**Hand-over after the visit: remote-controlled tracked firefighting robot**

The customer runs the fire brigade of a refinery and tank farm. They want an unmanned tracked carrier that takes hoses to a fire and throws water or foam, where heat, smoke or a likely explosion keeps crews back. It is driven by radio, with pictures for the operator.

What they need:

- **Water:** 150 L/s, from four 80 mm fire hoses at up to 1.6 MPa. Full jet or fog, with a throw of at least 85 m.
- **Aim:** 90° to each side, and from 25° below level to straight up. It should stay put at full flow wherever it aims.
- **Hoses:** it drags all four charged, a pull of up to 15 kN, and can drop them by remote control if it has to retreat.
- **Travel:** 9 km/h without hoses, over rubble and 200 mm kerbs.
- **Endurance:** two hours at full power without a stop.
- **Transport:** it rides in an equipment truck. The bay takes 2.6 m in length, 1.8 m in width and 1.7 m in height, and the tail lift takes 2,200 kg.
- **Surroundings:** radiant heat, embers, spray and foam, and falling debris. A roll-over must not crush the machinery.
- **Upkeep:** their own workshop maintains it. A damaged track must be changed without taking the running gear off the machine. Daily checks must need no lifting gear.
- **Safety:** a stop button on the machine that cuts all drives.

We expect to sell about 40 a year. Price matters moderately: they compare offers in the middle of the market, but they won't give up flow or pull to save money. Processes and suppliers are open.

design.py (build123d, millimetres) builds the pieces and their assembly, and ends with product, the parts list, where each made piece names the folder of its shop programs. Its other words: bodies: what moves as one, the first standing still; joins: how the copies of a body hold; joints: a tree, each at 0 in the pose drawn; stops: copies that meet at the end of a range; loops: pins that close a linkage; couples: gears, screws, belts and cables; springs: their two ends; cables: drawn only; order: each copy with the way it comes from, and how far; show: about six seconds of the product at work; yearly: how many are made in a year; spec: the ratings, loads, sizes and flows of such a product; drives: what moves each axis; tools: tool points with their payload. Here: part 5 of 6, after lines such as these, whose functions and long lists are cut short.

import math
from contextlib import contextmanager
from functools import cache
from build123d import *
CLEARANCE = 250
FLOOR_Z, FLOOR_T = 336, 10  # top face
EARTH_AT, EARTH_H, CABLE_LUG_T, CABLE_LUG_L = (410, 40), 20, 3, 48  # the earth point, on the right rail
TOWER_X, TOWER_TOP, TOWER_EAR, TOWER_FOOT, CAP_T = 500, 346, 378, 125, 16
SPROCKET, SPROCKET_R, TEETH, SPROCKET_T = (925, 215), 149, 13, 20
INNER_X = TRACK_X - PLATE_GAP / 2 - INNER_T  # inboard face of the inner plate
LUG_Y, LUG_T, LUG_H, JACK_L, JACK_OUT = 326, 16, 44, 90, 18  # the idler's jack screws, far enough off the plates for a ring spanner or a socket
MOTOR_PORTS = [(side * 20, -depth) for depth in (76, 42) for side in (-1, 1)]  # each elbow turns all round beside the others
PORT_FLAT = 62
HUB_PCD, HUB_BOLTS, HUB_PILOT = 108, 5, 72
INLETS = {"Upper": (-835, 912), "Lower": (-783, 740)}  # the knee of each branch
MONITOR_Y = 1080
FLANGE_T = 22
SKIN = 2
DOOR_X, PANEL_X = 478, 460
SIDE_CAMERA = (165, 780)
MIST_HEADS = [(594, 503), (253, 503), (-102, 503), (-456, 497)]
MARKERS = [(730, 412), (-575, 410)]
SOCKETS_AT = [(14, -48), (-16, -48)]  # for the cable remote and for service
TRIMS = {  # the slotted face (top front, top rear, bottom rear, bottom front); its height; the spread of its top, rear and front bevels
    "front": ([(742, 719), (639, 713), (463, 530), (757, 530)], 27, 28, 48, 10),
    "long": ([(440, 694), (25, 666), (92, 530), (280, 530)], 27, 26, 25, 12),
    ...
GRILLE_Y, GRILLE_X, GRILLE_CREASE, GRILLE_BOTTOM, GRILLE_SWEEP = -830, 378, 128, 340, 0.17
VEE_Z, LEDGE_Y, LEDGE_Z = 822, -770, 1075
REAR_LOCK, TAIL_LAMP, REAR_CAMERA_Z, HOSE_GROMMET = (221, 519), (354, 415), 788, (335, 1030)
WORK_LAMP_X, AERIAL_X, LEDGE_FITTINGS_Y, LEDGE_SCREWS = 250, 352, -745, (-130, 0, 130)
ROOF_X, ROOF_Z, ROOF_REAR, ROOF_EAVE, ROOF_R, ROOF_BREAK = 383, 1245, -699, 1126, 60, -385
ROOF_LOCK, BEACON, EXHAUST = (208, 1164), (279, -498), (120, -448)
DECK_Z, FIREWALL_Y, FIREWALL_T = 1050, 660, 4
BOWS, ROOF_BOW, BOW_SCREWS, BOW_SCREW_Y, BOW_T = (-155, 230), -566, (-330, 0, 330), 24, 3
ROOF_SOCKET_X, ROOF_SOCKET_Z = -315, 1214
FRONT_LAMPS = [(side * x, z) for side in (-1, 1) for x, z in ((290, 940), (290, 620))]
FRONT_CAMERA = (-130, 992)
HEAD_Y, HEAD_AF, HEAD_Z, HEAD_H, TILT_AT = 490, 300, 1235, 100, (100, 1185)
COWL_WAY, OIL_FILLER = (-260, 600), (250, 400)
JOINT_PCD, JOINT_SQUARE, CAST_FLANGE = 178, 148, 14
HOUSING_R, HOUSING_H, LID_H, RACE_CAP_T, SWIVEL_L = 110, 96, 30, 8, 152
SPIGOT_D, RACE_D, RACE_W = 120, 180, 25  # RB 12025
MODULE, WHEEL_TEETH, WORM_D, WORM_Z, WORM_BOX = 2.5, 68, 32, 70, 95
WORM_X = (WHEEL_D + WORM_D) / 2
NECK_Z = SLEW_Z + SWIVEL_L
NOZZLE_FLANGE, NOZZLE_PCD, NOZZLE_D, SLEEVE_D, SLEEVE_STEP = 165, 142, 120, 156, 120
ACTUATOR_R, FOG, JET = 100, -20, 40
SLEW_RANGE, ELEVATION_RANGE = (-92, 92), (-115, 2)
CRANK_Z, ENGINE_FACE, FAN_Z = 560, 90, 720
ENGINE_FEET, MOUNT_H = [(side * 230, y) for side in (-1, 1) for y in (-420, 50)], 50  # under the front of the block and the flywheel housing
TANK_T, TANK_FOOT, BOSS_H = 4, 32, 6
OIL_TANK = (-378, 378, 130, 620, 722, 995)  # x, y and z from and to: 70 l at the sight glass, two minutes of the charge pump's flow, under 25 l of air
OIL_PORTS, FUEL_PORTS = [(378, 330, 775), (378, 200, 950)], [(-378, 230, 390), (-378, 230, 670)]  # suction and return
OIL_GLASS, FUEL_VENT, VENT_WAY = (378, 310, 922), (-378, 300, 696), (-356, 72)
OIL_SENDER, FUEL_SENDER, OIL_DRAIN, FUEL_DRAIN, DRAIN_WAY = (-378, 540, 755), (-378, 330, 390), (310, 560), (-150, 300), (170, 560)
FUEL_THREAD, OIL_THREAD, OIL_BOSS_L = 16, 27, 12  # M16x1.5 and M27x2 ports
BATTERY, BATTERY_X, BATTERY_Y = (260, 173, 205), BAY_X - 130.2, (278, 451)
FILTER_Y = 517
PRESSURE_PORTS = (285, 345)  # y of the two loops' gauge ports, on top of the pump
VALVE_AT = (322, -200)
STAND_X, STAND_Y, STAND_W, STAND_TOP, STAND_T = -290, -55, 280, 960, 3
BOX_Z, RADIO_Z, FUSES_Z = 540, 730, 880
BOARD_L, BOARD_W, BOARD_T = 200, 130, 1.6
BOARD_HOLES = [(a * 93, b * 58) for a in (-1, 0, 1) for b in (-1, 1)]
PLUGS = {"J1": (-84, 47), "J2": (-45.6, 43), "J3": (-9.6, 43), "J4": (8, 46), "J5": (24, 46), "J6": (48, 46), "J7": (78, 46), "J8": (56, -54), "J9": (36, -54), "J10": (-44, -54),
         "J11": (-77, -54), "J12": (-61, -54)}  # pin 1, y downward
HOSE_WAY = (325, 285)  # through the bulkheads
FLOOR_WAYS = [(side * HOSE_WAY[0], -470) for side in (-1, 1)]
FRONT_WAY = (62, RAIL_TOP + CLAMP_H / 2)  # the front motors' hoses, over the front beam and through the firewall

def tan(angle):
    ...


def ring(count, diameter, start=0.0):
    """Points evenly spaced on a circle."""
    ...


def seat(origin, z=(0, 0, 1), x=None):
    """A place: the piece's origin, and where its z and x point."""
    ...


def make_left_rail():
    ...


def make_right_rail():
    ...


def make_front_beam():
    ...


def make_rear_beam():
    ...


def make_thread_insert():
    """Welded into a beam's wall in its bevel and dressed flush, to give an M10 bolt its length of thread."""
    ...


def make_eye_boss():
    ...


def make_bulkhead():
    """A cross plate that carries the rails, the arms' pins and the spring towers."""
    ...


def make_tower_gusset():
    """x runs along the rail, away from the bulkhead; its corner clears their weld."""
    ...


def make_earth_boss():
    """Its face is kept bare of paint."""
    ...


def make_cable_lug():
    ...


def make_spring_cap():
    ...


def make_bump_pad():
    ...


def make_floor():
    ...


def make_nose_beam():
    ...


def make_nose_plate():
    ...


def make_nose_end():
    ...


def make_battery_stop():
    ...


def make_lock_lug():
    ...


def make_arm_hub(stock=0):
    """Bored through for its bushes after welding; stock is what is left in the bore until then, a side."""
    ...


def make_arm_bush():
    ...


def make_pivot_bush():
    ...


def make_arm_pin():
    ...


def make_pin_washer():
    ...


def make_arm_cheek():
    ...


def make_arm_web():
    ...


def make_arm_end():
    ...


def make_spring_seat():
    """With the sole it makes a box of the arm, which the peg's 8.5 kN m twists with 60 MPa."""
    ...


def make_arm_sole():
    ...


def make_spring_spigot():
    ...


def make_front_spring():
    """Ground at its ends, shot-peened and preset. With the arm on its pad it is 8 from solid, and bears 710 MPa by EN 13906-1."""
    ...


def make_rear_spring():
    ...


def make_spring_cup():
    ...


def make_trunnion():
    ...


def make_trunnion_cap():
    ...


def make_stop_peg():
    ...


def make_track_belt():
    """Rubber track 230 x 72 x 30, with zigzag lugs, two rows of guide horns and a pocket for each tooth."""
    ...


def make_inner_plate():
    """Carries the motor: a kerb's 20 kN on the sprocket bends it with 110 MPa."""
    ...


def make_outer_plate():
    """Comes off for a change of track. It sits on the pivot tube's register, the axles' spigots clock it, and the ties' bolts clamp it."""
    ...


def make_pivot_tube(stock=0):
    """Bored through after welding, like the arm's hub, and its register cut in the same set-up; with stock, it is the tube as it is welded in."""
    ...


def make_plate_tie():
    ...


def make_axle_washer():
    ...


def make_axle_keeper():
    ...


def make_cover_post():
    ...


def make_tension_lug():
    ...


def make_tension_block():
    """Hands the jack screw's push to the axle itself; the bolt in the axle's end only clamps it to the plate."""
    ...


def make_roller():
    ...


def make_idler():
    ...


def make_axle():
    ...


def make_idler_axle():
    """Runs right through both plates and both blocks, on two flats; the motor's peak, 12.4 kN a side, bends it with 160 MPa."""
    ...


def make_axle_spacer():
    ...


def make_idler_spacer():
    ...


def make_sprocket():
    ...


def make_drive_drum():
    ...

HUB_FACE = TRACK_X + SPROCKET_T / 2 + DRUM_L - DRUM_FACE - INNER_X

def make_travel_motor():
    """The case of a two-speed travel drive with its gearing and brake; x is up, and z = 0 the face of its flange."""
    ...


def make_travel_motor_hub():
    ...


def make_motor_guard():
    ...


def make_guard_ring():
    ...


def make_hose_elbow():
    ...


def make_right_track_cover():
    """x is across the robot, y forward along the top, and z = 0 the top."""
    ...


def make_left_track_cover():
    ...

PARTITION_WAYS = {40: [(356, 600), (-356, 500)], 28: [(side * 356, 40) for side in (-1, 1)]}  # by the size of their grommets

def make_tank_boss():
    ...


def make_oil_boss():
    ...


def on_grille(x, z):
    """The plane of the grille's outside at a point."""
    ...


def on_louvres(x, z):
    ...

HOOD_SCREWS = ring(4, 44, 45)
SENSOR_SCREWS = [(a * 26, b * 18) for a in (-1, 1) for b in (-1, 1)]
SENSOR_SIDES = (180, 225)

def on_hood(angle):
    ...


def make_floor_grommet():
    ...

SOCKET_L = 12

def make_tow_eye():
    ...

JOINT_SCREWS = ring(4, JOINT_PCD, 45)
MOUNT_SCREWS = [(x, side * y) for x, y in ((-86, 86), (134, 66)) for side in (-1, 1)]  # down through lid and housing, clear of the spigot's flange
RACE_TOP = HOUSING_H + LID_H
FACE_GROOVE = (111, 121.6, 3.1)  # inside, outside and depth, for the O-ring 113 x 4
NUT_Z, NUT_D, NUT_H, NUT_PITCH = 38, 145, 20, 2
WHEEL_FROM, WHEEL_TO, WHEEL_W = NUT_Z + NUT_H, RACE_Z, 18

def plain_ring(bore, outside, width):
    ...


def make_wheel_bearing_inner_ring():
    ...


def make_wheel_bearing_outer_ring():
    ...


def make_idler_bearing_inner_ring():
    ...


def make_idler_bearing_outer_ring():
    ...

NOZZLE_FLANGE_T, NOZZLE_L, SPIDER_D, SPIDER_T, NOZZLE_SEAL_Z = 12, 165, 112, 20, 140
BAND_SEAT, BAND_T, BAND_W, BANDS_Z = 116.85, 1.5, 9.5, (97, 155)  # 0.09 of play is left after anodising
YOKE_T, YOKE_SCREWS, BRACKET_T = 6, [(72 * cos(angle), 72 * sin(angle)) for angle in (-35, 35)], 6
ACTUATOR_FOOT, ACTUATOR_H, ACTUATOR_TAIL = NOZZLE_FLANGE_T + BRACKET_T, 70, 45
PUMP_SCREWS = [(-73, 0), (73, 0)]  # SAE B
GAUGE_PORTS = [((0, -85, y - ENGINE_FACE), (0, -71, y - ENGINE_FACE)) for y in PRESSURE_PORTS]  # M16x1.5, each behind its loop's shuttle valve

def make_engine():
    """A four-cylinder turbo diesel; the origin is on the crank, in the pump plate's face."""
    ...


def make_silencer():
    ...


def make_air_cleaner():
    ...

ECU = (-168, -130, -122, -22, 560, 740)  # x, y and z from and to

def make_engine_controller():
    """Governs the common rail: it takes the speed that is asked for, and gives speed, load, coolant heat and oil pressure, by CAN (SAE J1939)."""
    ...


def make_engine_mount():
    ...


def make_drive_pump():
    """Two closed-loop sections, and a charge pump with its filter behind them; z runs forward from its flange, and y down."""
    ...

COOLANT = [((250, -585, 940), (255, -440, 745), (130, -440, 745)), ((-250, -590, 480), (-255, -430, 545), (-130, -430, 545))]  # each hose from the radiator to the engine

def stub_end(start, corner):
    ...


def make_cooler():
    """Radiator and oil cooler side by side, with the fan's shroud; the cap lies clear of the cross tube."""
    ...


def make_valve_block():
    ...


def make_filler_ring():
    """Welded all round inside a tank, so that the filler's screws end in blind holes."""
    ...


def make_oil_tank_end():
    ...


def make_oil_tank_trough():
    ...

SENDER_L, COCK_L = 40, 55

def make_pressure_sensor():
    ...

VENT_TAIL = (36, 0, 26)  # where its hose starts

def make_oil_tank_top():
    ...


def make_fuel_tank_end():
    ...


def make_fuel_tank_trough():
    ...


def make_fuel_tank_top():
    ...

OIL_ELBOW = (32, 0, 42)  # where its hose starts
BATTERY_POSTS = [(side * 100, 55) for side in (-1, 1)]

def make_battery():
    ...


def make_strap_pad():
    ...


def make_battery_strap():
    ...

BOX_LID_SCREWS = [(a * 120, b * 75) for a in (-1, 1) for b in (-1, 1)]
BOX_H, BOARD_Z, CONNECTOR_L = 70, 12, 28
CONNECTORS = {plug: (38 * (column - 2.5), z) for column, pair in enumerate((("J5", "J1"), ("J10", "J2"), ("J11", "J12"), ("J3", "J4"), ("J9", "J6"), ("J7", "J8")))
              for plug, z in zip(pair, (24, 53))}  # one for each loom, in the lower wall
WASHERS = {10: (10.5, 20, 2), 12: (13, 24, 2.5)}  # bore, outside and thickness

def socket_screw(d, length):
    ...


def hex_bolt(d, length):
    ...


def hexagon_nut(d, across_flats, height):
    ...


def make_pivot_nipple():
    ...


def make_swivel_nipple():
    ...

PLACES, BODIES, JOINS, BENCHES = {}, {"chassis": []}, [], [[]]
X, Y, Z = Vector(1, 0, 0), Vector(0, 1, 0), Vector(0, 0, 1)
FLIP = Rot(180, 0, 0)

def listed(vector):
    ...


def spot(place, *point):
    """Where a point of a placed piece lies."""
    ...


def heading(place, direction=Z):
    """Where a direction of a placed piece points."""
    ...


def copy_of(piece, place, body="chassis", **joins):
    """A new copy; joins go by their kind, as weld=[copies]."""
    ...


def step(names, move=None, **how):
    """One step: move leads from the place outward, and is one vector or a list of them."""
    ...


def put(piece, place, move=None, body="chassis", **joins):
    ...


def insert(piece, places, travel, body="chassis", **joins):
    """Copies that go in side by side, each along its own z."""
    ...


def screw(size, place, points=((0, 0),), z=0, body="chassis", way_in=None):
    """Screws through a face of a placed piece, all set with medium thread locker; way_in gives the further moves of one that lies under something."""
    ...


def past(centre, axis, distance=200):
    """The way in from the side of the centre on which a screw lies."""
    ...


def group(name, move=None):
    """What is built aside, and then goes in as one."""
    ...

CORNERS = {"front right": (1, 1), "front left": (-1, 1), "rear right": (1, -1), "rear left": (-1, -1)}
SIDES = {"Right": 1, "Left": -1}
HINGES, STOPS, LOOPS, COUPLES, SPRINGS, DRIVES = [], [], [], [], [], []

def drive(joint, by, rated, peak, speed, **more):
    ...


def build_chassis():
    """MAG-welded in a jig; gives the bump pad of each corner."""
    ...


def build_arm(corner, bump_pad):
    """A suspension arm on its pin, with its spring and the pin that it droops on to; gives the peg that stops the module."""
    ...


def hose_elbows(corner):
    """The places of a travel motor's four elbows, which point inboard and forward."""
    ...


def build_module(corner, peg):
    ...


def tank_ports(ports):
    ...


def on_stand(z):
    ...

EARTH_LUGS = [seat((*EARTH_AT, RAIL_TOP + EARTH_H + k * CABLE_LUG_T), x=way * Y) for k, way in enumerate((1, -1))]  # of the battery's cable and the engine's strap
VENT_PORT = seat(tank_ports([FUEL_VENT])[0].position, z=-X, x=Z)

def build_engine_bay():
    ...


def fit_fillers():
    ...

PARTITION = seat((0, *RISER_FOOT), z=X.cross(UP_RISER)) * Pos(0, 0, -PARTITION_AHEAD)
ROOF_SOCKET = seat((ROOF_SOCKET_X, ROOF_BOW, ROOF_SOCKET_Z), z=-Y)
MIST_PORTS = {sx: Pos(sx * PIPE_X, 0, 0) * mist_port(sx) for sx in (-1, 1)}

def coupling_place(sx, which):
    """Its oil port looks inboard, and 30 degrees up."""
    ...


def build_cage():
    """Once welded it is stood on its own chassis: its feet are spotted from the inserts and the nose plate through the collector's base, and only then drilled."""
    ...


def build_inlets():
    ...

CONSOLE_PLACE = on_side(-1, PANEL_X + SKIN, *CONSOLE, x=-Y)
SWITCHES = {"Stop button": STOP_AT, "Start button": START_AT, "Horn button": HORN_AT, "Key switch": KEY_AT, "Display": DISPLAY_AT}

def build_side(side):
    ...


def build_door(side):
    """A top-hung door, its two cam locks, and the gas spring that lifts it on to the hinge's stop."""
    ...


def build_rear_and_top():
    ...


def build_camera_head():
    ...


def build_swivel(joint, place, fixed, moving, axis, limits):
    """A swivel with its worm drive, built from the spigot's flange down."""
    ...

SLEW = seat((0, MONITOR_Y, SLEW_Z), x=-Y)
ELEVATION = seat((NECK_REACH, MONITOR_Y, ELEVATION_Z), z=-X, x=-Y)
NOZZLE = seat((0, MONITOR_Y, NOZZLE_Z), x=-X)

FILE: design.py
def build_monitor():
    """Its swivels' flanges are bolted metal to metal, each over an O-ring; the nozzle's sits on a rubber gasket."""
    neck = Pos(0, MONITOR_Y, NECK_Z)
    joint_seal = lambda face, body: put("Joint seal", face * Pos(0, 0, -FACE_GROOVE[2] / 2), heading(face) * 20, body)
    joint_seal(SLEW, "chassis")
    with group("slew swivel", Z * 60):
        build_swivel("monitor slew", SLEW, "chassis", "turret", Z, SLEW_RANGE)
    screw("Socket screw M12x150", SLEW, MOUNT_SCREWS, RACE_TOP)
    aside = past(neck.position, Y)
    joint_seal(neck, "turret")
    put("Gooseneck", neck, Z * 20, "turret")
    screw("Socket screw M10x30", neck, JOINT_SCREWS, CAST_FLANGE, "turret", aside)
    joint_seal(ELEVATION, "turret")
    with group("elevation swivel", -X * 40):
        build_swivel("monitor elevation", ELEVATION, "turret", "barrel", X, ELEVATION_RANGE)
    screw("Socket screw M10x30", ELEVATION * FLIP, JOINT_SCREWS, CAST_FLANGE, "turret", aside)
    outlet = seat(spot(ELEVATION, 0, 0, SWIVEL_L), z=-X, x=Z)
    joint_seal(outlet, "barrel")
    put("Outlet elbow", outlet, -X * 20, "barrel")
    screw("Socket screw M10x30", outlet, JOINT_SCREWS, CAST_FLANGE, "barrel", aside)
    put("Nozzle gasket", NOZZLE * FLIP, Z * 20, "barrel")
    with group("nozzle", Z * 30):
        body = put("Nozzle body", NOZZLE, body="barrel")
        for z in BANDS_Z:
            put("Guide band", NOZZLE * Pos(0, 0, z), Z * (NOZZLE_L + BAND_W - z), "barrel", snap=[body])
        put("Joint seal", NOZZLE * Pos(0, 0, NOZZLE_SEAL_Z), Z * 35, "barrel")
        put("Baffle spider", NOZZLE, -Z * 30, "barrel")
        put("Baffle", NOZZLE, Z * 170, "barrel")
        insert("Baffle screw", [NOZZLE * FLIP], 42, "barrel")
    foot = NOZZLE * Pos(ACTUATOR_R, 0, ACTUATOR_FOOT)
    with group("actuator", Z * 200):
        put("Actuator bracket", NOZZLE * Pos(0, 0, NOZZLE_FLANGE_T), body="barrel")
        actuator = step([copy_of("Pattern actuator", foot, "barrel"), copy_of("Pattern rod", foot, "sleeve")], Z * 20)
        insert("Lock nut", [foot * Pos(0, 0, -BRACKET_T) * FLIP], ACTUATOR_TAIL, "barrel")
    holes = ring(4, NOZZLE_PCD, -45)
    screw("Socket screw M10x35", NOZZLE, holes[:2], ACTUATOR_FOOT, "barrel")
    screw("Socket screw M10x30", NOZZLE, holes[2:], NOZZLE_FLANGE_T, "barrel")
    with group("sleeve", Z * 160):
        put("Pattern sleeve", NOZZLE, body="sleeve")
        yoke = NOZZLE * Pos(0, 0, SLEEVE_STEP - YOKE_T)
        put("Sleeve yoke", yoke, -Z * 80, "sleeve")
        screw("Socket screw M5x16", yoke * FLIP, YOKE_SCREWS, body="sleeve")
    insert("Nut M8", [NOZZLE * Pos(ACTUATOR_R, 0, SLEEVE_STEP)], 15, "sleeve")
    HINGES.append({"name": "nozzle pattern", "type": "slide", "on": "barrel", "moves": "sleeve", "at": listed(NOZZLE.position), "axis": [0, 0, 1], "range": [FOG, JET]})
    drive("nozzle pattern", actuator, 500, 700, 8)


def build_robot():
    for corner, bump_pad in build_chassis().items():
        build_module(corner, build_arm(corner, bump_pad))
    build_engine_bay()
    build_cage()
    fit_fillers()
    build_monitor()
    for side in SIDES:
        build_door(side)
    build_rear_and_top()
    for side in SIDES:
        build_side(side)
    build_inlets()
    build_camera_head()


def copies(name, piece):
    return [place * piece for place in PLACES[name]]


build_robot()


# ================================================================ What each piece is
RED, WHITE, GREY, YELLOW, BLACK = "#d4211c paint", "#e9ece9 paint", "#4d5258 paint", "#e2a819 paint", "#1d1e20 paint"
S355, DC01, STAINLESS, ALUMINIUM = "structural steel S355", "steel DC01", "stainless steel 304", "aluminium 6061-T6"
STANDARDS = {"Socket screw": "ISO4762", "Button screw": "ISO7380", "Hex bolt": "ISO4017", "Nut": "ISO4032", "Thin nut": "ISO4035", "Clinch nut": "CLINCH", "Washer": "ISO7089"}
COARSE = {3: 0.5, 4: 0.7, 5: 0.8, 6: 1, 8: 1.25, 10: 1.5, 12: 1.75, 20: 2.5}


def made(material, finish, *names):
    return {name: {"folder": name.lower().replace(" ", "_"), "material": material, "finish": finish} for name in names}


def handed(*names):
    return [f"{side} {name}" for name in names for side in SIDES]


def bought(what, material, finish, grams, threads=None, **more):
    return {"bought": what, "material": material, "finish": finish, "grams": grams, **({"threads": threads} if threads else {}), **more}


def stud(d, length, pitch=None, top=0):
    return [{"male": True, "d": d, "pitch": pitch or COARSE[d], "from": [0, 0, top], "to": [0, 0, top - length]}]


def tapped(d, points, top, depth, pitch=None):
    return [{"male": False, "d": d, "pitch": pitch or COARSE[d], "from": listed((x, y, top)), "to": listed((x, y, top - depth))} for x, y in points]


def bored(d, start, end, pitch=None):
    return {"male": False, "d": d, "pitch": pitch or COARSE[d], "from": listed(start), "to": listed(end)}


ENGINE_UNIT = "common-rail turbo diesel engine 46 kW at 2600 rpm, with its controller (CAN J1939), 24 V starter and alternator, lagged silencer and air cleaner"
MOTOR_UNIT = "two-speed hydraulic travel motor, axial piston 20 / 10 cm3 with 20:1 planetary gear, 25 MPa, spring brake, 24 V 10 W shift valve and speed pickup"
COUPLING_UNIT = "hydraulic release coupling for 80 mm fire hose, 1.6 MPa"
HEAD_UNIT = "pan-tilt servo head, two gear motors 24 V 20 W, with day and thermal camera, slip ring and encoders, IP67"
GEAR_MOTOR_UNIT = "planetary gear motor 24 V 180 W, 100 rpm, 12 N m, with batteryless multi-turn absolute encoder (SSI, RS-422, 5 V) on a plug of its own, IP67"
ACTUATOR_UNIT = "linear actuator 24 V 30 W, 500 N, stroke 60, self-locking, with position sensor (5 V, output to 3 V), IP67"
RACE_UNIT = "crossed roller bearing RB 12025 UU, 120 x 180 x 25, 100 kN static"  # jet and water load it with 43 kN
WORM_BEARING_UNIT = "angular contact ball bearing 7004 AC 2RZ, 20 x 42 x 12"
IDLER_BEARING_UNIT = "deep groove ball bearing 6307-2RS, 35 x 80 x 21"
HINGE_UNIT, STRUT_UNIT = "cranked continuous hinge 800 mm with a stop at 90 degrees", "gas spring with eyes 8/18, stroke 150, length 385, 600 N"
BOX_UNIT = "die-cast aluminium enclosure 260 x 170 x 74 with lid seal and mounting lugs, IP67"
MARKER_UNIT, WORK_LAMP_UNIT, HEAD_LAMP_UNIT = "LED marker lamp 24 V 1 W", "LED light bar 24 V 18 W", "LED head lamp 24 V 24 W"
BEACON_UNIT, RAIN_UNIT = "LED beacon with sounder 24 V 10 W", "exhaust rain cap with clamp, for a 56 mm pipe"
STACK_UNIT = "roof collar with glass-cloth gaiter, for a 56 mm exhaust pipe"
DOOR_LOCK_UNIT, PANEL_LOCK_UNIT = "quarter-turn cam lock M19, grip 38", "quarter-turn cam lock M19, grip 54"
SWITCH_THREAD = stud(22, 13, 1)

PIECES = {
    **made(S355, GREY, *handed("rail"), "Front beam", "Rear beam", "Bulkhead", "Floor", "Spring cap", "Thread insert", "Nose beam", "Nose plate", "Nose end", "Eye boss", "Lock lug", "Battery stop", "Tower gusset", "Earth boss",
           "Arm hub", "Arm cheek", "Arm web", "Arm end", "Arm sole", "Stop peg", "Spring seat", "Spring spigot", "Inner plate", "Outer plate", "Pivot tube", "Plate tie", "Cover post", "Tension lug",
           "Guard ring", "Motor guard", "Trunnion cap", "Axle keeper"),
    **made("mild steel S235", GREY, *handed("track cover")),
    **made("alloy steel 42CrMo4", GREY, "Trunnion"),
    **made("alloy steel 42CrMo4", "zinc steel", "Arm pin"),
    **made("steel C45", GREY, "Roller", "Idler", "Drive drum"),
    **made("wear steel 450 HB", GREY, "Sprocket"),
    **made(S355, "zinc steel", "Pin washer", "Axle washer", "Spring cup", "Axle spacer", "Idler spacer", "Tension block", "Camera plate"),
    **made("spring steel", RED, "Front spring", "Rear spring"),
    **made("phosphor bronze", "phosphor bronze", "Arm bush", "Pivot bush", "Worm wheel"),
    **made("rubber NR", "black rubber", "Bump pad", "Strap pad"),
    **made("rubber NBR", "black rubber", "Nozzle gasket", "Inlet gasket"),
    **made(STAINLESS, RED, *handed("hoop"), "Riser", "Inlet tee", *handed("riser foot"), "Upper branch", "Lower branch", "Inlet neck", "Inlet collar", "Pillar", "Pillar foot", "Door frame", "Panel frame", "Cross tube",
           "Strut lug", "Ledge strip", "Deck bow", "Roof bow", "Firewall", "Cooler partition", "Stand stay", "Feed pipe", "Collector", "Collector base", "Collector flange", "Mist boss"),
    **made(DC01, RED, *handed("door", "side panel")),
    **made(DC01, GREY, *handed(*(f"{which} trim" for which in TRIMS)), "Console", "Battery strap", "Electrics stand"),
    **made("mild steel S235", GREY, *(f"{which} tank {part}" for which in ("Oil", "Fuel") for part in ("end", "trough", "top")), "Oil tank leg"),
    **made("mild steel S235", "steel", "Oil tank weir", "Return pipe", "Suction pipe"),  # bare, in the oil
    **made(S355, GREY, "Tank boss", "Oil boss", "Drain boss", "Filler ring", "Handhole ring"),
    **made(S355, RED, "Door rib"),
    **made(DC01, WHITE, "Grille", "Louvre panel", "Roof", "Roof cheek", "Deck", "Cable cowl"),
    **made(S355, WHITE, "Head pad", "Roof hook"),
    **made("aluminium 5052-H32", WHITE, "Camera hood"),
    **made("aluminium A356", RED, "Gooseneck", "Outlet elbow"),
    **made(ALUMINIUM, RED, "Swivel lid", "Worm cover"),
    **made(ALUMINIUM, "#25272a anodised", "Swivel housing", "Nozzle body", "Pattern sleeve", "Baffle"),
    **made(STAINLESS, STAINLESS, "Spigot", "Race cap", "Swivel stop", "Baffle spider", "Sleeve yoke", "Actuator bracket", "Pillar shim", "Collector shim"),
    **made("alloy steel 42CrMo4", "blackened steel", "Worm", "Axle", "Idler axle"),
    **made("FR4", "green", "Control board"),
    **{name: {"bought": f"{STANDARDS[name.rsplit(' ', 1)[0]]} {name.split()[-1]}", "finish": "zinc steel"} for name in PLACES if name.rsplit(" ", 1)[0] in STANDARDS},
    **{f"Wheel bearing {which} ring": {"bought": "BEARING 6205"} for which in ("inner", "outer")},  # sealed, 2RS
    "Idler bearing inner ring": bought(IDLER_BEARING_UNIT, "bearing steel 100Cr6", "steel", 150),
    "Idler bearing outer ring": bought(IDLER_BEARING_UNIT, "bearing steel 100Cr6", "steel", 310),
    "Worm bearing inner ring": bought(WORM_BEARING_UNIT, "bearing steel 100Cr6", "steel", 24),
    "Worm bearing outer ring": bought(WORM_BEARING_UNIT, "bearing steel 100Cr6", "steel", 44),
    "Race inner ring": bought(RACE_UNIT, "bearing steel 100Cr6", "steel", 1120),
    "Race outer ring": bought(RACE_UNIT, "bearing steel 100Cr6", "steel", 1500),
    "Baffle screw": {"bought": "ISO4762 M10x40", "material": STAINLESS, "finish": "steel"},
    "Dowel": {"bought": "ISO2338 6x20"},
    "Swivel seal": {"bought": "ORING 108x4"},
    "Joint seal": {"bought": "ORING 113x4"},
    "Lip seal": bought("radial shaft seal DIN 3760 A 115 x 140 x 12", "rubber NBR", "black rubber", 60),
    "Guide band": bought("guide strip 9.5 x 1.5 for a 120 mm bore, carbon-filled PTFE", "PTFE", "black plastic", 11, flexible=True),
    "Spigot nut": bought("slotted lock nut M120x2, 145 x 20, with locking insert", "steel", "blackened steel", 770, tapped(SPIGOT_D, [(0, 0)], NUT_H, NUT_H, NUT_PITCH)),
    "Wheel key": bought("parallel key DIN6885 A 8 x 7 x 36", "steel C45", "steel", 15),
    "Worm cap": bought("push-in rubber cap for a 30 mm hole", "rubber EPDM", "black rubber", 14),
    "Tow eye": bought("eye bolt DIN580 M20, 1200 kg, steel C15E, zinc-plated", "forged steel C15E", "zinc steel", 419, stud(20, 30)),
    "Pivot nipple": bought("grease nipple DIN71412 A M10x1", "steel", "zinc steel", 7, stud(10, 5.5, 1)),
    "Swivel nipple": bought("grease nipple DIN71412 A M6", "steel", "zinc steel", 3, stud(6, 5.5)),
    "Track belt": bought("rubber track 230 x 72 x 30 with steel cords and cores", "rubber", "#3a3a3b rubber", 36000),
    "Travel motor": bought(MOTOR_UNIT, "ductile iron", YELLOW, 18000, [bored(16, (PORT_FLAT, y, z), (PORT_FLAT - 14, y, z), 1.5) for y, z in MOTOR_PORTS]),
    "Travel motor hub": bought(MOTOR_UNIT, "steel", YELLOW, 4500, tapped(12, ring(HUB_BOLTS, HUB_PCD), HUB_FACE, 22)),
    "Hose elbow": bought("adjustable hose elbow M16x1.5, 40 MPa", "steel", "zinc steel", 90, stud(16, 11, 1.5)),
    "Oil elbow": bought("adjustable hose elbow M27x2 for a 19 mm hose", "steel", "zinc steel", 260, stud(OIL_THREAD, 16, 2)),
    "Engine": bought(ENGINE_UNIT, "cast iron", "#3a4654 paint", 215000, [bored(12, (x, 0, z), (x, -28, z)) for x, z in PUMP_SCREWS]),
    "Engine controller": bought(ENGINE_UNIT, "aluminium", "aluminium", 1100),
    "Silencer": bought(ENGINE_UNIT, "steel", "steel", 11000),
    "Air cleaner": bought(ENGINE_UNIT, "PP", "black plastic", 3000),
    "Engine mount": bought("captive rubber engine mount 70 x 50 with snubbers at 2.5 mm each way, M12 stud and M12 hole", "rubber", "black rubber", 420, [*stud(12, 25), *tapped(12, [(0, 0)], MOUNT_H, 18)]),
    "Cooler": bought("combined water and oil cooler with fan shroud, 60 kW", "aluminium", BLACK, 35000),
    "Drive pump": bought("tandem closed-loop piston pump 2 x 32 cm3 with 24 V proportional control, charge pump and spin-on filter, SAE B", "cast iron", BLACK, 55000, [bored(FUEL_THREAD, *port, 1.5) for port in GAUGE_PORTS]),
    "Pressure sensor": bought("pressure sensor 40 MPa, 5 V, output to 3 V, M16x1.5, with plug", STAINLESS, "steel", 70, stud(FUEL_THREAD, 10, 1.5)),
    "Valve block": bought("hydraulic oil valve block with two flow dividers and six 24 V 18 W solenoid valves", "steel", "zinc steel", 17500),
    "Rain cap": bought(RAIN_UNIT, "steel", BLACK, 100),
    "Rain cap clamp": bought(RAIN_UNIT, "steel", BLACK, 85),
    "Stack collar": bought(STACK_UNIT, STAINLESS, "steel", 90),
    "Stack gaiter": bought(STACK_UNIT, "glass cloth", "grey cloth", 15),
    "Tank filler": bought("tank filler with breather cap that holds 0.035 MPa, and flange seal, 40 mm", "steel", BLACK, 220),
    "Fuel filler": bought("fuel filler neck, 90 degrees, with sealed cap and flange seal, 40 mm", "steel", BLACK, 480),
    "Vent valve": bought("roll-over vent valve for fuel tanks, M16x1.5, with 8 mm hose tail", "brass", "brass", 120, stud(FUEL_THREAD, 10, 1.5)),
    "Handhole cover": bought("oil tank cleaning cover 190 mm with NBR seal", "aluminium", "aluminium", 610),
    "Sight glass": bought("oil sight glass M27x2", "aluminium", "aluminium", 35, stud(OIL_THREAD, 12, 2)),
    "Suction strainer": bought("suction strainer 125 micron, 50 l/min, with bypass, M27x2", STAINLESS, "steel", 280, stud(OIL_THREAD, 16, 2)),
    "Level sender": bought("hydrostatic level sensor 5 V, output to 3 V, for oil and diesel, M16x1.5, with plug", STAINLESS, "steel", 90, stud(FUEL_THREAD, 10, 1.5)),
    "Drain plug": bought("drain plug DIN 7604 M16x1.5 with sealing ring", "steel", "zinc steel", 40, stud(FUEL_THREAD, 10, 1.5)),
    "Drain cock": bought("oil drain cock M16x1.5 with hose tail", "brass", "brass", 130, stud(FUEL_THREAD, 10, 1.5)),
    "Hose clamp": bought("two-shell clamp DIN 3015-1 group 6 with rubber insert", "aluminium", "aluminium", 260),
    "Battery": bought("lead-acid battery 12 V 80 Ah", "PP", "black plastic", 22000),
    "Cable lug": bought("tubular cable lug DIN 46235, 50 mm2, M10, tinned", "copper", "tin", 40),
    "Control box": bought(BOX_UNIT, "aluminium", "grey paint", 1500, [*tapped(5, BOX_LID_SCREWS, BOX_H, 14), *tapped(3, BOARD_HOLES, BOARD_Z, 9), *(bored(20, (x, -85, z), (x, -81, z), 1) for x, z in CONNECTORS.values())]),
    "Control box lid": bought(BOX_UNIT, "aluminium", "grey paint", 480),
    "Box connector": bought("keyed circular bulkhead connector M20x1 with plug, inserts from 2 poles of 35 A to 16 of 5 A, IP68", "PA6", "black plastic", 18, stud(20, 8, 1)),
    "Panel socket": bought("keyed panel connector M12, 5 poles, 24 V 4 A, with plug or cap, IP67", "zinc", BLACK, 20, stud(12, 12)),
    "Radio unit": bought("radio control receiver and video transmitter 24 V 20 W, CAN, IP67", "aluminium", BLACK, 1300),
    "Fuse box": bought("fuse box with battery isolator, starter relay, minus bar and ten fuses, 24 V 250 A", "PA6", "black plastic", 1400),
    "Check valve": bought("cartridge check valve DN80, two flaps", STAINLESS, "steel", 620),
    "Drain valve": bought("automatic water drain valve M10x1 with sealing ring, shuts above 0.05 MPa", "brass", BLACK, 12, stud(10, 6, 1)),
    "Coupling flange": bought(COUPLING_UNIT, "aluminium", "aluminium", 1100),
    "Coupling cylinder": bought(COUPLING_UNIT, "aluminium", BLACK, 2100),
    "Coupling spigot": bought(COUPLING_UNIT, "aluminium", "#8d8f8e paint", 1100),
    "Mist valve": bought("solenoid water valve 24 V 10 W with strainer, M16x1.5, 1.6 MPa", "brass", "brass", 320, stud(16, 11, 1.5)),
    "Mist head": bought("water mist nozzle M12, 2 l/min", STAINLESS, "steel", 45, stud(12, 12)),
    "Head lamp": bought(HEAD_LAMP_UNIT, "aluminium", BLACK, 380, stud(10, 15)),
    "Head lamp lens": bought(HEAD_LAMP_UNIT, "PC", "clear", 35),
    "Work lamp": bought(WORK_LAMP_UNIT, "aluminium", "#34373a paint", 420, stud(10, 14)),
    "Work lamp lens": bought(WORK_LAMP_UNIT, "PC", "#c9cdd0 plastic", 20),
    "Marker lamp": bought(MARKER_UNIT, "PC", "black plastic", 30),
    "Marker lens": bought(MARKER_UNIT, "PC", "#b9a9a6 plastic", 8),
    "Beacon": bought(BEACON_UNIT, "ABS", "black plastic", 320, stud(10, 14)),
    "Red beacon dome": bought(BEACON_UNIT, "PC", "#d81e1e plastic", 70),
    "Blue beacon dome": bought(BEACON_UNIT, "PC", "#1478d8 plastic", 70),
    "Aerial": bought("whip aerial 420 mm with spring foot, M10 stud", "steel", "#2a2b2d paint", 160, stud(10, 14)),
    "Driving camera": bought("driving camera 24 V 2 W, M12 stud, IP68", "zinc", BLACK, 60, stud(12, 12)),
    "Door hinge": bought(HINGE_UNIT, STAINLESS, "steel", 1330),
    "Door hinge leaf": bought(HINGE_UNIT, STAINLESS, "steel", 660),
    "Gas spring": bought(STRUT_UNIT, "mild steel S235", BLACK, 133),
    "Gas spring rod": bought(STRUT_UNIT, "steel C35", "chrome", 95),
    "Strut pin": bought("shoulder screw 8 x 12, M6, 12.9", "steel", "zinc steel", 12, stud(6, 11)),
    "Door lock": bought(DOOR_LOCK_UNIT, "zinc", "chrome", 34, stud(19, 16, 1)),
    "Door lock spindle": bought(DOOR_LOCK_UNIT, "zinc", "chrome", 21),
    "Door lock cam": bought(DOOR_LOCK_UNIT, "steel", "zinc steel", 16),
    "Panel lock": bought(PANEL_LOCK_UNIT, "zinc", "chrome", 72, stud(19, 16, 1)),
    "Panel lock cam": bought(PANEL_LOCK_UNIT, "steel", "zinc steel", 30),
    "Lock nut": bought("panel nut M19x1", "brass", "chrome", 6, tapped(19, [(0, 0)], 4, 4, 1)),
    "Switch ring": bought("fixing ring M22x1", "PA6", "black plastic", 2, tapped(22, [(0, 0)], 6, 6, 1)),
    "Stop button": bought("emergency stop button 22 mm, two NC contacts, 24 V 6 A, IP67", "PA6", "#d81e1e plastic", 60, SWITCH_THREAD),
    "Start button": bought("push button 22 mm, NO, 24 V 6 A, IP67", "PA6", "#9aa0a4 plastic", 35, SWITCH_THREAD),
    "Horn button": bought("push button 22 mm, NO, 24 V 6 A, IP67, red", "PA6", "#d81e1e plastic", 35, SWITCH_THREAD),
    "Key switch": bought("key switch 22 mm, 24 V 6 A, IP67", "zinc", "chrome", 70, SWITCH_THREAD),
    "Display": bought("CAN display 3.5 inch 24 V 3 W for a 22 mm hole, IP67", "PC", "black plastic", 190, SWITCH_THREAD),
    **{f"{where} grommet": bought(f"rubber grommet for a {hole} mm hole", "rubber EPDM", "black rubber", hole // 4) for where, hole in (("Hose", 28), ("Deck", 40), ("Frame", 14), ("Floor", 56), ("Bundle", 56), ("Drain", 22))},
    "Pan base": bought(HEAD_UNIT, "aluminium", WHITE, 1400),
    "Pan yoke": bought(HEAD_UNIT, "aluminium", WHITE, 1700, tapped(5, HOOD_SCREWS, HEAD_Z - SKIN - DECK_Z, 14)),
    "Tilt camera": bought(HEAD_UNIT, "aluminium", BLACK, 900),
    "Sensor module": bought("gas sensor module 24 V 2 W, CAN", "ABS", "grey plastic", 110, tapped(3, SENSOR_SCREWS, 0, 9)),
    "Gear motor": bought(GEAR_MOTOR_UNIT, "steel", BLACK, 2000),
    "Gear motor shaft": bought(GEAR_MOTOR_UNIT, "steel", "steel", 55),
    "Pattern actuator": bought(ACTUATOR_UNIT, "aluminium", BLACK, 680, stud(19, 12, 1)),
    "Pattern rod": bought(ACTUATOR_UNIT, STAINLESS, "steel", 80, stud(8, 16, top=SLEEVE_STEP - YOKE_T - ACTUATOR_FOOT + 16)),
}
PIECES["Spring cap"]["threads"] = tapped(16, [(0, 0)], CAP_T, CAP_T, 2)
PIECES["Tension lug"]["threads"] = tapped(10, [(0, 0)], LUG_T / 2, LUG_T)
PIECES["Collector flange"]["threads"] = tapped(12, MOUNT_SCREWS, FLANGE_T, FLANGE_T)
PIECES["Spigot"]["threads"] = stud(SPIGOT_D, NUT_H + 2, NUT_PITCH, WHEEL_FROM + 2)

# ================================================================ Hoses and looms
CABLES = []


def lay(d, *corners, bend=5):
    """A cable through its corners, (x, y, z) or (body, x, y, z), with bends as wide as their legs allow, up to so many diameters."""
    bodies = [corner[0] if isinstance(corner[0], str) else "chassis" for corner in corners]
    points = [Vector(*corner[-3:]) for corner in corners]
    legs = [b - a for a, b in zip(points, points[1:])]
    turns = [0, *(tan(a.get_angle(b) / 2) for a, b in zip(legs, legs[1:])), 0]
    through = [[bodies[0], listed(points[0]), listed(legs[0].normalized())]]
    for k in range(1, len(points) - 1):
        radius = min(bend * d, *(0.98 * legs[j].length / (turns[j] + turns[j + 1] + 1e-6) for j in (k - 1, k)))
        for leg, side in ((legs[k - 1].normalized(), -1), (legs[k].normalized(), 1)):
            point = points[k] + leg * side * radius * turns[k]
            if (point - Vector(through[-1][1])).length > d / 2:
                through.append([bodies[k], listed(point), listed(leg)])
    if (points[-1] - Vector(through[-1][1])).length < d / 2:
        through.pop()
    CABLES.append({"d": d, "finish": "black rubber", "through": [*through, [bodies[-1], listed(points[-1]), listed(legs[-1].normalized())]]})


def links(d, terminals, way):
    """Loops from each terminal to the next."""
    for a, b in zip(terminals, terminals[1:]):
        lay(d, a, tuple(Vector(a) + way), tuple(Vector(b) + way), b)


def on_plug(plug, height=12):
    return tuple(spot(on_stand(BOX_Z), PLUGS[plug][0] + 3, -PLUGS[plug][1] - 2, BOARD_Z + BOARD_T + height))


def on_connector(plug, out):
    """A point on the axis of a plug's connector, so far below the control box."""
    x, z = CONNECTORS[plug]
    return tuple(spot(on_stand(BOX_Z), x, -85 - out, z))


def from_board(plug, lane=None):
    """From a connector of the control box down, and out to a lane beside the bay."""
    corner = on_connector(plug, CONNECTOR_L + 52 - CONNECTORS[plug][1] / 2)
    return [on_connector(plug, CONNECTOR_L), corner, *([(lane, *corner[1:])] if lane else [])]


def through_partition(hole, k, dx=0, dy=0, reach=35):
    """Rearward through a grommet beside the cooler."""
    x, y = PARTITION_WAYS[hole][k]
    return [tuple(spot(PARTITION, x + dx, y + dy, z)) for z in (-reach, reach)]


def on_door(sx, *corners):
    return [(f"{'right' if sx > 0 else 'left'} door", sx * x, y, z) for x, y, z in corners]


def over_hinge(sx, k):
    """From a clip on the frame, in a loop that the opening door draws straight, to a clip on the door."""
    x, y = 404 + 10 * k, 350 - 12 * k
    return [(sx * x, 628, 905), (sx * x, 575, 905), (sx * (x + 12), 500, 750), *on_door(sx, (458, y + 30, 905), (458, y, 840))]

def lay_hoses():
    bundle = [Vector(9.5, 9.5, 9.5), Vector(9.5, -9.5, -9.5), Vector(-9, 9, -9), Vector(-9, -9, 9), Vector()]
    valve_x, valve_rear, valve_front = VALVE_AT[0], VALVE_AT[1] - 94, VALVE_AT[1] + 94
    for corner, (sx, sy) in CORNERS.items():  # two work lines, drain and brake oil, and the lead of pickup and shift valve, each in a glass-fibre fire sleeve
        module, (way_x, way_y) = f"{corner} module", FLOOR_WAYS[sx > 0]
        if sy > 0:  # above the belly all the way: under the feed pipe, over the nose plate, and through a clamp on the front beam
            level, x, lane, height = 424 - 21 * sx, valve_x + 24 * sx, sx * FRONT_WAY[0], FRONT_WAY[1]
            run = [(sx * 280, 1100, 318), (sx * 215, 945, 318), (sx * 140, 870, 345), (lane, 805, height), (lane, 590, height), (lane, 112, level), (x, 112, level), (x, -30, 402), (x, valve_front, 402)]
        else:  # close under the rear beam, in the lee of the bulkheads
            run = [(sx * 305, -880, 245), (sx * 240, -795, 226), (sx * 300, -705, 226), (way_x, -640, HOSE_WAY[1]), (way_x, way_y, HOSE_WAY[1])]
            run += [(way_x, way_y, 408), (valve_x + 24, valve_rear, 402)] if sx > 0 else [(way_x, way_y, 428), (-190, -530, 428), (valve_x - 60, -530, 428), (valve_x - 40, -440, 428), (valve_x - 24, -360, 402), (valve_x - 24, valve_rear, 402)]
        starts = [[spot(elbow, x, 0, 50) for x in (24, 75)] for elbow in hose_elbows(corner)]
        pickup = Vector(sx * (INNER_X - 24), sy * SPROCKET[0], SPROCKET[1] + PORT_FLAT)
        starts.append([pickup, pickup + Z * 70, pickup + Vector(-sx * 90, 70, 70)])
        for start, shift, d in zip(starts, bundle, (17, 17, 12, 12, 5)):
            lay(d, *((module, *point) for point in start), *(tuple(Vector(point) + shift) for point in run[:-1]), tuple(Vector(run[-1]) + shift - Y * shift.Y), bend=max(3.2, 50 / d))
    for k, y in enumerate((235, 275, 375, 425)):  # pump to flow dividers
        x = valve_x - 36 + 24 * k
        lay(20, (55, y, 600), (x - 72, y, 600), (x - 72, 100, 600), (x, 20, 445), (x, valve_front, 445))
    suction, back = (spot(port, OIL_ELBOW[0], 0, BOSS_H + OIL_ELBOW[2]) for port in tank_ports(OIL_PORTS))
    lay(28, tuple(suction), (suction.X, 20, suction.Z), (230, 20, 690), (200, 196, 632), (55, 196, 632))
    lay(20, tuple(back), (back.X, 145, back.Z), (392, 100, back.Z), (392, 0, back.Z), (372, -120, back.Z), (372, -380, back.Z), (386, -460, back.Z), (386, -604, back.Z - 8), (290, -604, back.Z - 8))
    lay(20, (286, valve_rear, 445), (286, -400, 445), (306, -500, 470), (306, -625, 470))
    lay(10, (45, FILTER_Y, 575), (100, FILTER_Y, 575), (100, 160, 572), (255, 75, 520), (235, -150, 430), (valve_x - 50, -150, 430))  # charge oil, for brakes and hose release
    lay(14, (55, 260, 510), (100, 260, 510), (100, 140, 510), (235, 90, 480), (220, -210, 435), (valve_x - 50, -210, 435))  # the pump's case drain
    for start, corner, end in COOLANT:
        lay(38, tuple(stub_end(start, corner)), corner, end)
    for port, z in zip(tank_ports(FUEL_PORTS), (660, 740)):
        tip = spot(port, 24, 0, BOSS_H + 50)
        lay(8, tuple(tip), (tip.X, 130, tip.Z), (tip.X, -130, z), (-340, -230, z), (-195, -230, z))
    vent = spot(VENT_PORT, VENT_TAIL[0], 0, BOSS_H + VENT_TAIL[2])
    lay(12, tuple(vent), (vent.X, vent.Y, 750), (-428, vent.Y, 790), (-428, vent.Y, 960), (-428, 200, 960), (-428, 200, 790), (-410, 170, 700), (-400, 130, 560), (-392, 82, 500),
        (-392, 80, 430), (*VENT_WAY, 385), (*VENT_WAY, CLEARANCE + 30))  # the fuel tank breathes over a high loop, and under the floor
    cock = (*OIL_DRAIN, OIL_TANK[4] - BOSS_H - COCK_L)
    lay(14, cock, (*OIL_DRAIN, 600), (DRAIN_WAY[0], OIL_DRAIN[1], 480), (*DRAIN_WAY, 400), (*DRAIN_WAY, CLEARANCE + 30))  # the oil tank's drain
    for sx in (-1, 1):  # release oil, out of the rear panel to each coupling
        for k, which in enumerate(INLETS):
            way = Location(on_louvres(sx * (HOSE_GROMMET[0] + 4.8 - 9.6 * k), HOSE_GROMMET[1]))
            port, x = coupling_place(sx, which), 352 + 11 * k
            ahead, behind = through_partition(40, 0, 11 * k - 5.5, 5.5 * sx, 60)
            cross = [(spot(way, 0, 0, -50).X, behind[1] - 5, 950 + 12 * k)] if sx < 0 else []
            lay(9, (x, valve_rear, 440 + 6 * sx), (x, -540, 440 + 6 * sx), (ahead[0], -540, ahead[2] - 4), behind, *cross,
                *(tuple(spot(way, 0, 0, z)) for z in (-50, 45)), tuple(spot(port, 75, 0, -52)), tuple(spot(port, 75, 0, -6)))
        outlet = tuple(spot(MIST_PORTS[sx], 24, 0, BOSS_H + 18))  # mist water, all of it behind the firewall
        tee, heads = (outlet[0], 80, outlet[2]), on_door(sx, *((DOOR_X - 22, *head) for head in MIST_HEADS[:3]))
        lay(10, outlet, tee, (sx * 426, 170, 984), (sx * 426, 575, 984), *over_hinge(sx, 0)[2:], *on_door(sx, (458, 350, 640), (405, MIST_HEADS[1][0], 590), (405, *MIST_HEADS[1])), heads[1], bend=3.2)
        for end in (0, 2):
            lay(8, heads[1], *on_door(sx, (411, *MIST_HEADS[1]), (411, *MIST_HEADS[end])), heads[end])
        lay(8, outlet, tee, (sx * 428, 70, 975), (sx * 428, -165, 975), (sx * 428, -165, 540), (sx * 388, -190, 497), (sx * 388, *MIST_HEADS[3]), (sx * (PANEL_X - 22), *MIST_HEADS[3]))


def lay_looms():
    top = FLOOR_Z + BATTERY[2] + 18
    (minus, tap), (link, plus) = ([(BATTERY_X + x, middle + y, top) for x, y in BATTERY_POSTS] for middle in BATTERY_Y)
    links(14, [tap, link], Z * 75)
    lay(14, plus, (*plus[:2], 670), (280, 400, 670), (280, 108, 690), (-230, 108, 690), (-325, 108, 890), (-325, 33, 890))
    battery_lug, strap_lug = (tuple(spot(lug, CABLE_LUG_L, 0, 6)) for lug in EARTH_LUGS)
    lay(14, minus, (*minus[:2], 610), (393, 220, 610), (393, 190, battery_lug[2]), (battery_lug[0], 120, battery_lug[2]), battery_lug)  # minus, to the earth point on the frame
    lay(14, strap_lug, (strap_lug[0], -70, strap_lug[2]), (385, -70, 500), (385, -70, 640), (250, -100, 700), (130, -100, 700))  # on to the engine, slack for its rubber mounts
    lay(10, minus, (*minus[:2], 670), (minus[0], 104, 670), (-245, 104, 670), (-305, 104, 868), (-305, 33, 868))  # minus, to the fuse box's bar, where every other load returns
    lay(14, (-330, 33, 850), (-330, 116, 850), (200, 116, 850), (180, -60, 720), (180, -60, 632))  # starter
    lay(10, (-310, -143, 850), (-310, -460, 850), (-290, -460, 730), (-230, -460, 730))  # alternator
    rise = lambda run, z, x: [*run, (*run[-1][:2], z), (x, run[-1][1], z)]
    for plug in CONNECTORS:  # pigtails
        lay(4, on_plug(plug), on_plug(plug, 40), on_connector(plug, -24), on_connector(plug, -8))
    for side in (-1, 1):  # supply and return, 6 mm2 each, from the fuse box
        lay(6, *(tuple(Vector(point) + Vector(0, 3.5, 0) * side) for point in rise([*from_board("J1", -400), (-400, 15, 460)], 850, -345)))
    lay(6, *rise(from_board("J10", -380), 850, -345))  # its relays' coils
    lay(6, *rise(from_board("J9", -380), 730, -350))  # CAN, to the radio
    lay(6, (-315, STAND_Y, FUSES_Z - 52), (-315, STAND_Y, RADIO_Z + 52))  # the radio's own supply
    lay(8, *from_board("J5"), (-314, 116, 440), (-120, 116, 490), (102, 116, 490), (102, 116, 665), (125, 230, 665), (85, 230, 665))  # pump
    links(6, [(85, 230, 665), (85, 400, 665)], X * 25)
    sensors = [(0, y, CRANK_Z - GAUGE_PORTS[0][0][1] + SENDER_L) for y in PRESSURE_PORTS]
    lay(4, (85, 230, 665), (105, 230, 665), (105, sensors[0][1], 708), (*sensors[0][:2], 708), sensors[0])
    links(4, sensors, Z * 20)
    switches = [tuple(spot(CONSOLE_PLACE, -x, y, -46)) for x, y in SWITCHES.values()]
    lay(8, *rise([*from_board("J8", -385), (-385, switches[0][1], 405)], switches[0][2], switches[0][0]))
    links(4, [*switches, *(tuple(spot(CONSOLE_PLACE, -x, y, -SOCKET_L)) for x, y in SOCKETS_AT)], X * 22)
    coils = [(VALVE_AT[0] + x, VALVE_AT[1] + y * math.copysign(1, x), FLOOR_Z + 185) for x in (24, -24) for y in (62, 0, -62)]
    lay(8, *from_board("J6", -420), (-420, 98, 450), (375, 98, 450), (coils[0][0], 20, 570), (*coils[0][:2], 570), coils[0])
    links(5, coils, Z * 25)
    run, (x, y) = from_board("J7"), (sum(ECU[:2]) / 2, sum(ECU[2:4]) / 2)
    lay(8, *run, (run[-1][0], -230, run[-1][2]), (x, -230, 440), (x, y, 440), (x, y, ECU[4]))  # CAN and the run signal, to the engine's controller
    lay(8, (-322, -143, 870), (-322, -225, 870), (-215, -215, 790), (-200, y, 790), (x, y, 775), (x, y, ECU[5]))  # its own fused supply
    lay(8, (x, y - 30, ECU[5]), (x, y - 30, 785), (x, -170, 785), (x, -170, 760))  # the engine's harness
    fuel, oil = (tuple(spot(port, 0, 0, BOSS_H + SENDER_L)) for port in tank_ports([FUEL_SENDER, OIL_SENDER]))
    lay(4, *from_board("J7", -434), (-434, 60, 430), (-434, fuel[1], 430), (-434, *fuel[1:]), fuel)  # the tanks' senders
    lay(4, fuel, (-434, *fuel[1:]), (-434, fuel[1], 440), (-400, oil[1], 560), (-434, oil[1], 680), (-434, *oil[1:]), oil)

    def to_monitor(core):
        """From the cowl on, each of the five cables runs in a glass-fibre fire sleeve."""
        lane, level, (dx, dy) = -391 - 9 * (core % 3), 800 + 9 * (core // 3), ring(5, 16, 90)[core]
        run, x, y = from_board(("J4", "J2", "J3", "J11", "J12")[core], lane), COWL_WAY[0] + dx, COWL_WAY[1] + dy
        return [*run, (*run[-1][:2], level), (lane, y, level), (lane + 2 * (core % 3), y, 1006), (x, y, 1006), (x, y, 1076), (x, 740, 1076)]

    for d, core, reach, radius, aside in ((8, 1, 135, 27, 0), (6, 3, 158, 23, 9)):  # to the motors, and to their encoders by shielded twisted pairs
        slew, lift = (spot(place, WORM_X + radius, -WORM_BOX - reach, WORM_Z) for place in (SLEW, ELEVATION))
        lay(d, *to_monitor(core), (-300 - aside, 790, slew.Z), (slew.X, 880, slew.Z), tuple(slew))
        lay(d, *to_monitor(core + 1), (-240, 770, 460 - aside), ("turret", -60 + aside, 860, 690), ("turret", lift.X, 880 - aside, lift.Z), ("turret", *lift))
    plug = spot(NOZZLE, ACTUATOR_R + 32, 40, ACTUATOR_FOOT + 34)
    lay(6, *to_monitor(0), (-255, 800, 520), ("turret", -90, 910, 700), ("turret", -120, 1030, 760), ("turret", -245, 1020, 835), ("barrel", -100, 1040, 930), ("barrel", plug.X, 990, plug.Z), ("barrel", *plug))

    # lamps, from the fuse box
    beacons = [(sx * BEACON[0], BEACON[1], ROOF_Z - 14) for sx in (-1, 1)]
    bars = [(sx * WORK_LAMP_X, LEDGE_FITTINGS_Y, LEDGE_Z - 14) for sx in (-1, 1)]
    socket = lambda z: tuple(spot(ROOF_SOCKET, 0, 0, z))
    lay(6, (-330, -143, 915), (-360, -420, 915), (-360, -420, ROOF_SOCKET_Z), socket(-60), socket(-SOCKET_L))
    lay(6, socket(SOCKET_L), socket(50), (ROOF_SOCKET_X, ROOF_BOW - 50, 1175), (*beacons[0][:2], 1175), beacons[0])  # unplugged when the roof comes off
    lay(6, beacons[0], (*beacons[0][:2], 1186), (-230, -610, 1186), (230, -610, 1186), (*beacons[1][:2], 1186), beacons[1])  # round behind the silencer
    lay(6, (-330, -143, 900), *through_partition(40, 1, 5, 6), (-345, -715, 1000), (*bars[0][:2], 1020), bars[0])
    links(6, bars, -Z * 28)
    lamps = [(x, FIREWALL_Y - 15, z) for x, z in (FRONT_LAMPS[k] for k in (0, 1, 3, 2))]
    lay(4, (-330, 33, 915), (-388, 100, 915), (-388, 630, 915), (lamps[0][0], 630, lamps[0][2]), lamps[0])
    links(4, lamps, -Y * 15)
    for sx, bar, lamp in zip((-1, 1), bars, lamps[1:3]):
        tail = Location(on_grille(sx * TAIL_LAMP[0], TAIL_LAMP[1]))
        lay(4, bar, (*bar[:2], 1035), (sx * 300, -745, 900), tuple(spot(tail, 0, 0, -35)), tuple(tail.position))
        lay(4, tuple(tail.position), *through_partition(28, sx > 0)[::-1], (sx * 356, *MARKERS[1]), (sx * PANEL_X, *MARKERS[1]))
        lay(4, lamp, (lamp[0], 630, lamp[2]), (sx * 414, 628, 640), *over_hinge(sx, 1), *on_door(sx, (458, 338, 600), (458, 560, 450), (458, *MARKERS[0]), (DOOR_X, *MARKERS[0])))
    for sx, port in MIST_PORTS.items():
        coil = tuple(spot(port, -36, 0, BOSS_H + 18))
        lay(5, (-320, -60 + 5 * sx, FUSES_Z + 52), (-320, -60 + 5 * sx, coil[2]), (coil[0], -60 + 5 * sx, coil[2]), coil)

    # video and radio
    lay(8, (0, HEAD_Y, DECK_Z + 30), (0, HEAD_Y, 1012), (-394, HEAD_Y, 1012), (-394, HEAD_Y, 760), (-390, 100, 760), (-325, 75, 760), (-325, 33, 760))
    lay(6, *from_board("J9", -370), (-374, 60, 425), (-392, 100, 720), (-383, HEAD_Y - 8, 745), (-383, HEAD_Y - 8, 1000), (-370, HEAD_Y - 8, 1012), (0, HEAD_Y - 8, 1012), (0, HEAD_Y - 8, DECK_Z + 30))  # the head's motors
    for angle in SENSOR_SIDES:
        face = Pos(0, HEAD_Y, HEAD_Z) * Location(on_hood(angle))
        lay(4, *(("camera head", *spot(face, -12, 24, z)) for z in (-32, 33 - HEAD_AF / 2)))
    for sx, run in ((-1, [(-335, 33, 740), (-335, 70, 740), (-396, 95, 780), (-396, 628, 780)]), (1, [(-315, 33, 720), (-315, 80, 720), (-315, 118, 830), (396, 118, 830), (396, 628, 830)])):
        lay(4, *run, *over_hinge(sx, 2), *on_door(sx, (450, *SIDE_CAMERA), (DOOR_X - 12, *SIDE_CAMERA)))
    front = (FRONT_CAMERA[0], FIREWALL_Y - 12, FRONT_CAMERA[1])
    lay(4, front, (front[0], 632, front[2]), (-384, 632, 880), (-384, 100, 800), (-384, 70, 700), (-335, 70, 700), (-335, 33, 700))
    lay(4, (0, GRILLE_Y + 12, REAR_CAMERA_Z), (0, -740, REAR_CAMERA_Z), (-335, -740, REAR_CAMERA_Z), *through_partition(40, 1, 5, -6)[::-1], (-335, -300, 720), (-335, -143, 720))
    for sx in (-1, 1):
        lay(5, (-325, -143, 755 + 10 * sx), (-355, -400, 755 + 10 * sx), through_partition(40, 1, -5, 5 * sx)[0], (-361, -745, 880 + 5 * sx), *([(AERIAL_X, -745, 890)] if sx > 0 else []), (sx * AERIAL_X, LEDGE_FITTINGS_Y, LEDGE_Z - 14))


lay_hoses()
lay_looms()

WATER_BAR, JET_REACTION, HOSE_DRAG = 16, 6700, 15000  # at the inlets, for 150 l a second; newtons
SHOW = [
    {"move": {"rain cap": 45}, "seconds": 0.3},
    {"move": {f"{corner} track": 720 for corner in CORNERS}, "seconds": 2, "steady": True},
    {"move": {"monitor elevation": -60, "camera tilt": 25, "nozzle pattern": JET}, "seconds": 1.2},
    {"move": {"monitor slew": 50, "camera pan": 50}, "seconds": 1},
    {"move": {"monitor slew": -50, "camera pan": -50, "nozzle pattern": FOG}, "seconds": 1.5},
    {"light": True, "seconds": 0.5},
]

if __name__ == "__main__":
    assembly = Compound(children=[
        *copies("Rear beam", make_rear_beam()),  # Rear beam
        *copies("Right rail", make_right_rail()),  # Right rail
        *copies("Left rail", make_left_rail()),  # Left rail
        *copies("Front beam", make_front_beam()),  # Front beam
        *copies("Bulkhead", make_bulkhead()),  # Bulkhead
        *copies("Floor", make_floor()),  # Floor
        *copies("Battery stop", make_battery_stop()),  # Battery stop
        *copies("Earth boss", make_earth_boss()),  # Earth boss
        *copies("Thread insert", make_thread_insert()),  # Thread insert
        *copies("Spring cap", make_spring_cap()),  # Spring cap
        *copies("Tower gusset", make_tower_gusset()),  # Tower gusset
        *copies("Nose beam", make_nose_beam()),  # Nose beam
        *copies("Nose plate", make_nose_plate()),  # Nose plate
        *copies("Nose end", make_nose_end()),  # Nose end
        *copies("Eye boss", make_eye_boss()),  # Eye boss
        *copies("Lock lug", make_lock_lug()),  # Lock lug
        *copies("Bump pad", make_bump_pad()),  # Bump pad
        *copies("Tow eye", make_tow_eye()),  # Tow eye
        *copies("Floor grommet", make_floor_grommet()),  # Floor grommet
        *copies("Arm hub", make_arm_hub()),  # Arm hub
        *copies("Arm cheek", make_arm_cheek()),  # Arm cheek
        *copies("Arm web", make_arm_web()),  # Arm web
        *copies("Arm end", make_arm_end()),  # Arm end
        *copies("Trunnion", make_trunnion()),  # Trunnion
        *copies("Stop peg", make_stop_peg()),  # Stop peg
        *copies("Spring seat", make_spring_seat()),  # Spring seat
        *copies("Arm sole", make_arm_sole()),  # Arm sole
        *copies("Spring spigot", make_spring_spigot()),  # Spring spigot
        *copies("Arm bush", make_arm_bush()),  # Arm bush
        *copies("Swivel nipple", make_swivel_nipple()),  # Swivel nipple
        *copies("Front spring", make_front_spring()),  # Front spring
        *copies("Spring cup", make_spring_cup()),  # Spring cup
        *copies("Arm pin", make_arm_pin()),  # Arm pin
        *copies("Pin washer", make_pin_washer()),  # Pin washer
        *copies("Hex bolt M12x25", hex_bolt(12, 25)),  # Hex bolt M12x25
        *copies("Thin nut M16", hexagon_nut(16, 24, 8)),  # Thin nut M16
        *copies("Hex bolt M16x45", hex_bolt(16, 45)),  # Hex bolt M16x45
        *copies("Inner plate", make_inner_plate()),  # Inner plate
        *copies("Pivot tube", make_pivot_tube()),  # Pivot tube
        *copies("Plate tie", make_plate_tie()),  # Plate tie
        *copies("Outer plate", make_outer_plate()),  # Outer plate
        *copies("Cover post", make_cover_post()),  # Cover post
        *copies("Tension lug", make_tension_lug()),  # Tension lug
        *copies("Pivot bush", make_pivot_bush()),  # Pivot bush
        *copies("Idler", make_idler()),  # Idler
        *copies("Axle", make_axle()),  # Axle
        *copies("Wheel bearing inner ring", make_wheel_bearing_inner_ring()),  # Wheel bearing inner ring
        *copies("Wheel bearing outer ring", make_wheel_bearing_outer_ring()),  # Wheel bearing outer ring
        *copies("Axle spacer", make_axle_spacer()),  # Axle spacer
        *copies("Idler axle", make_idler_axle()),  # Idler axle
        *copies("Idler bearing inner ring", make_idler_bearing_inner_ring()),  # Idler bearing inner ring
        *copies("Idler bearing outer ring", make_idler_bearing_outer_ring()),  # Idler bearing outer ring
        *copies("Idler spacer", make_idler_spacer()),  # Idler spacer
        *copies("Axle washer", make_axle_washer()),  # Axle washer
        *copies("Axle keeper", make_axle_keeper()),  # Axle keeper
        *copies("Hex bolt M12x35", hex_bolt(12, 35)),  # Hex bolt M12x35
        *copies("Tension block", make_tension_block()),  # Tension block
        *copies("Roller", make_roller()),  # Roller
        *copies("Drive drum", make_drive_drum()),  # Drive drum
        *copies("Sprocket", make_sprocket()),  # Sprocket
        *copies("Socket screw M10x35", socket_screw(10, 35)),  # Socket screw M10x35
        *copies("Travel motor", make_travel_motor()),  # Travel motor
        *copies("Travel motor hub", make_travel_motor_hub()),  # Travel motor hub
        *copies("Hex bolt M12x30", hex_bolt(12, 30)),  # Hex bolt M12x30
        *copies("Guard ring", make_guard_ring()),  # Guard ring
        *copies("Motor guard", make_motor_guard()),  # Motor guard
        *copies("Socket screw M10x30", socket_screw(10, 30)),  # Socket screw M10x30
        *copies("Hose elbow", make_hose_elbow()),  # Hose elbow
        *copies("Track belt", make_track_belt()),  # Track belt
        *copies("Nut M10", hexagon_nut(10, 16, 8.4)),  # Nut M10
        *copies("Hex bolt M10x90", hex_bolt(10, 90)),  # Hex bolt M10x90
        *copies("Trunnion cap", make_trunnion_cap()),  # Trunnion cap
        *copies("Socket screw M10x25", socket_screw(10, 25)),  # Socket screw M10x25
        *copies("Pivot nipple", make_pivot_nipple()),  # Pivot nipple
        *copies("Right track cover", make_right_track_cover()),  # Right track cover
        *copies("Hex bolt M10x20", hex_bolt(10, 20)),  # Hex bolt M10x20
        *copies("Left track cover", make_left_track_cover()),  # Left track cover
        *copies("Rear spring", make_rear_spring()),  # Rear spring
        *copies("Cooler", make_cooler()),  # Cooler
        *copies("Hex bolt M8x16", hex_bolt(8, 16)),  # Hex bolt M8x16
        *copies("Engine mount", make_engine_mount()),  # Engine mount
        *copies("Nut M12", hexagon_nut(12, 18, 10.8)),  # Nut M12
        *copies("Engine", make_engine()),  # Engine
        *copies("Silencer", make_silencer()),  # Silencer
        *copies("Air cleaner", make_air_cleaner()),  # Air cleaner
        *copies("Engine controller", make_engine_controller()),  # Engine controller
        *copies("Drive pump", make_drive_pump()),  # Drive pump
        *copies("Socket screw M12x35", socket_screw(12, 35)),  # Socket screw M12x35
        *copies("Pressure sensor", make_pressure_sensor()),  # Pressure sensor
        *copies("Valve block", make_valve_block()),  # Valve block
        *copies("Hex bolt M8x20", hex_bolt(8, 20)),  # Hex bolt M8x20
        *copies("Cable lug", make_cable_lug()),  # Cable lug
        *copies("Washer M10", plain_ring(*WASHERS[10])),  # Washer M10
        *copies("Hex bolt M10x25", hex_bolt(10, 25)),  # Hex bolt M10x25
        *copies("Battery", make_battery()),  # Battery
        *copies("Battery strap", make_battery_strap()),  # Battery strap
        *copies("Strap pad", make_strap_pad()),  # Strap pad
        *copies("Hex bolt M8x12", hex_bolt(8, 12)),  # Hex bolt M8x12
        *copies("Fuel tank trough", make_fuel_tank_trough()),  # Fuel tank trough
        *copies("Fuel tank top", make_fuel_tank_top()),  # Fuel tank top
        *copies("Filler ring", make_filler_ring()),  # Filler ring
        *copies("Fuel tank end", make_fuel_tank_end()),  # Fuel tank end
        *copies("Tank boss", make_tank_boss()),  # Tank boss
        *copies("Oil tank trough", make_oil_tank_trough()),  # Oil tank trough
        *copies("Oil tank top", make_oil_tank_top()),  # Oil tank top
        *copies("Oil tank end", make_oil_tank_end()),  # Oil tank end
        *copies("Oil boss", make_oil_boss()),  # Oil boss
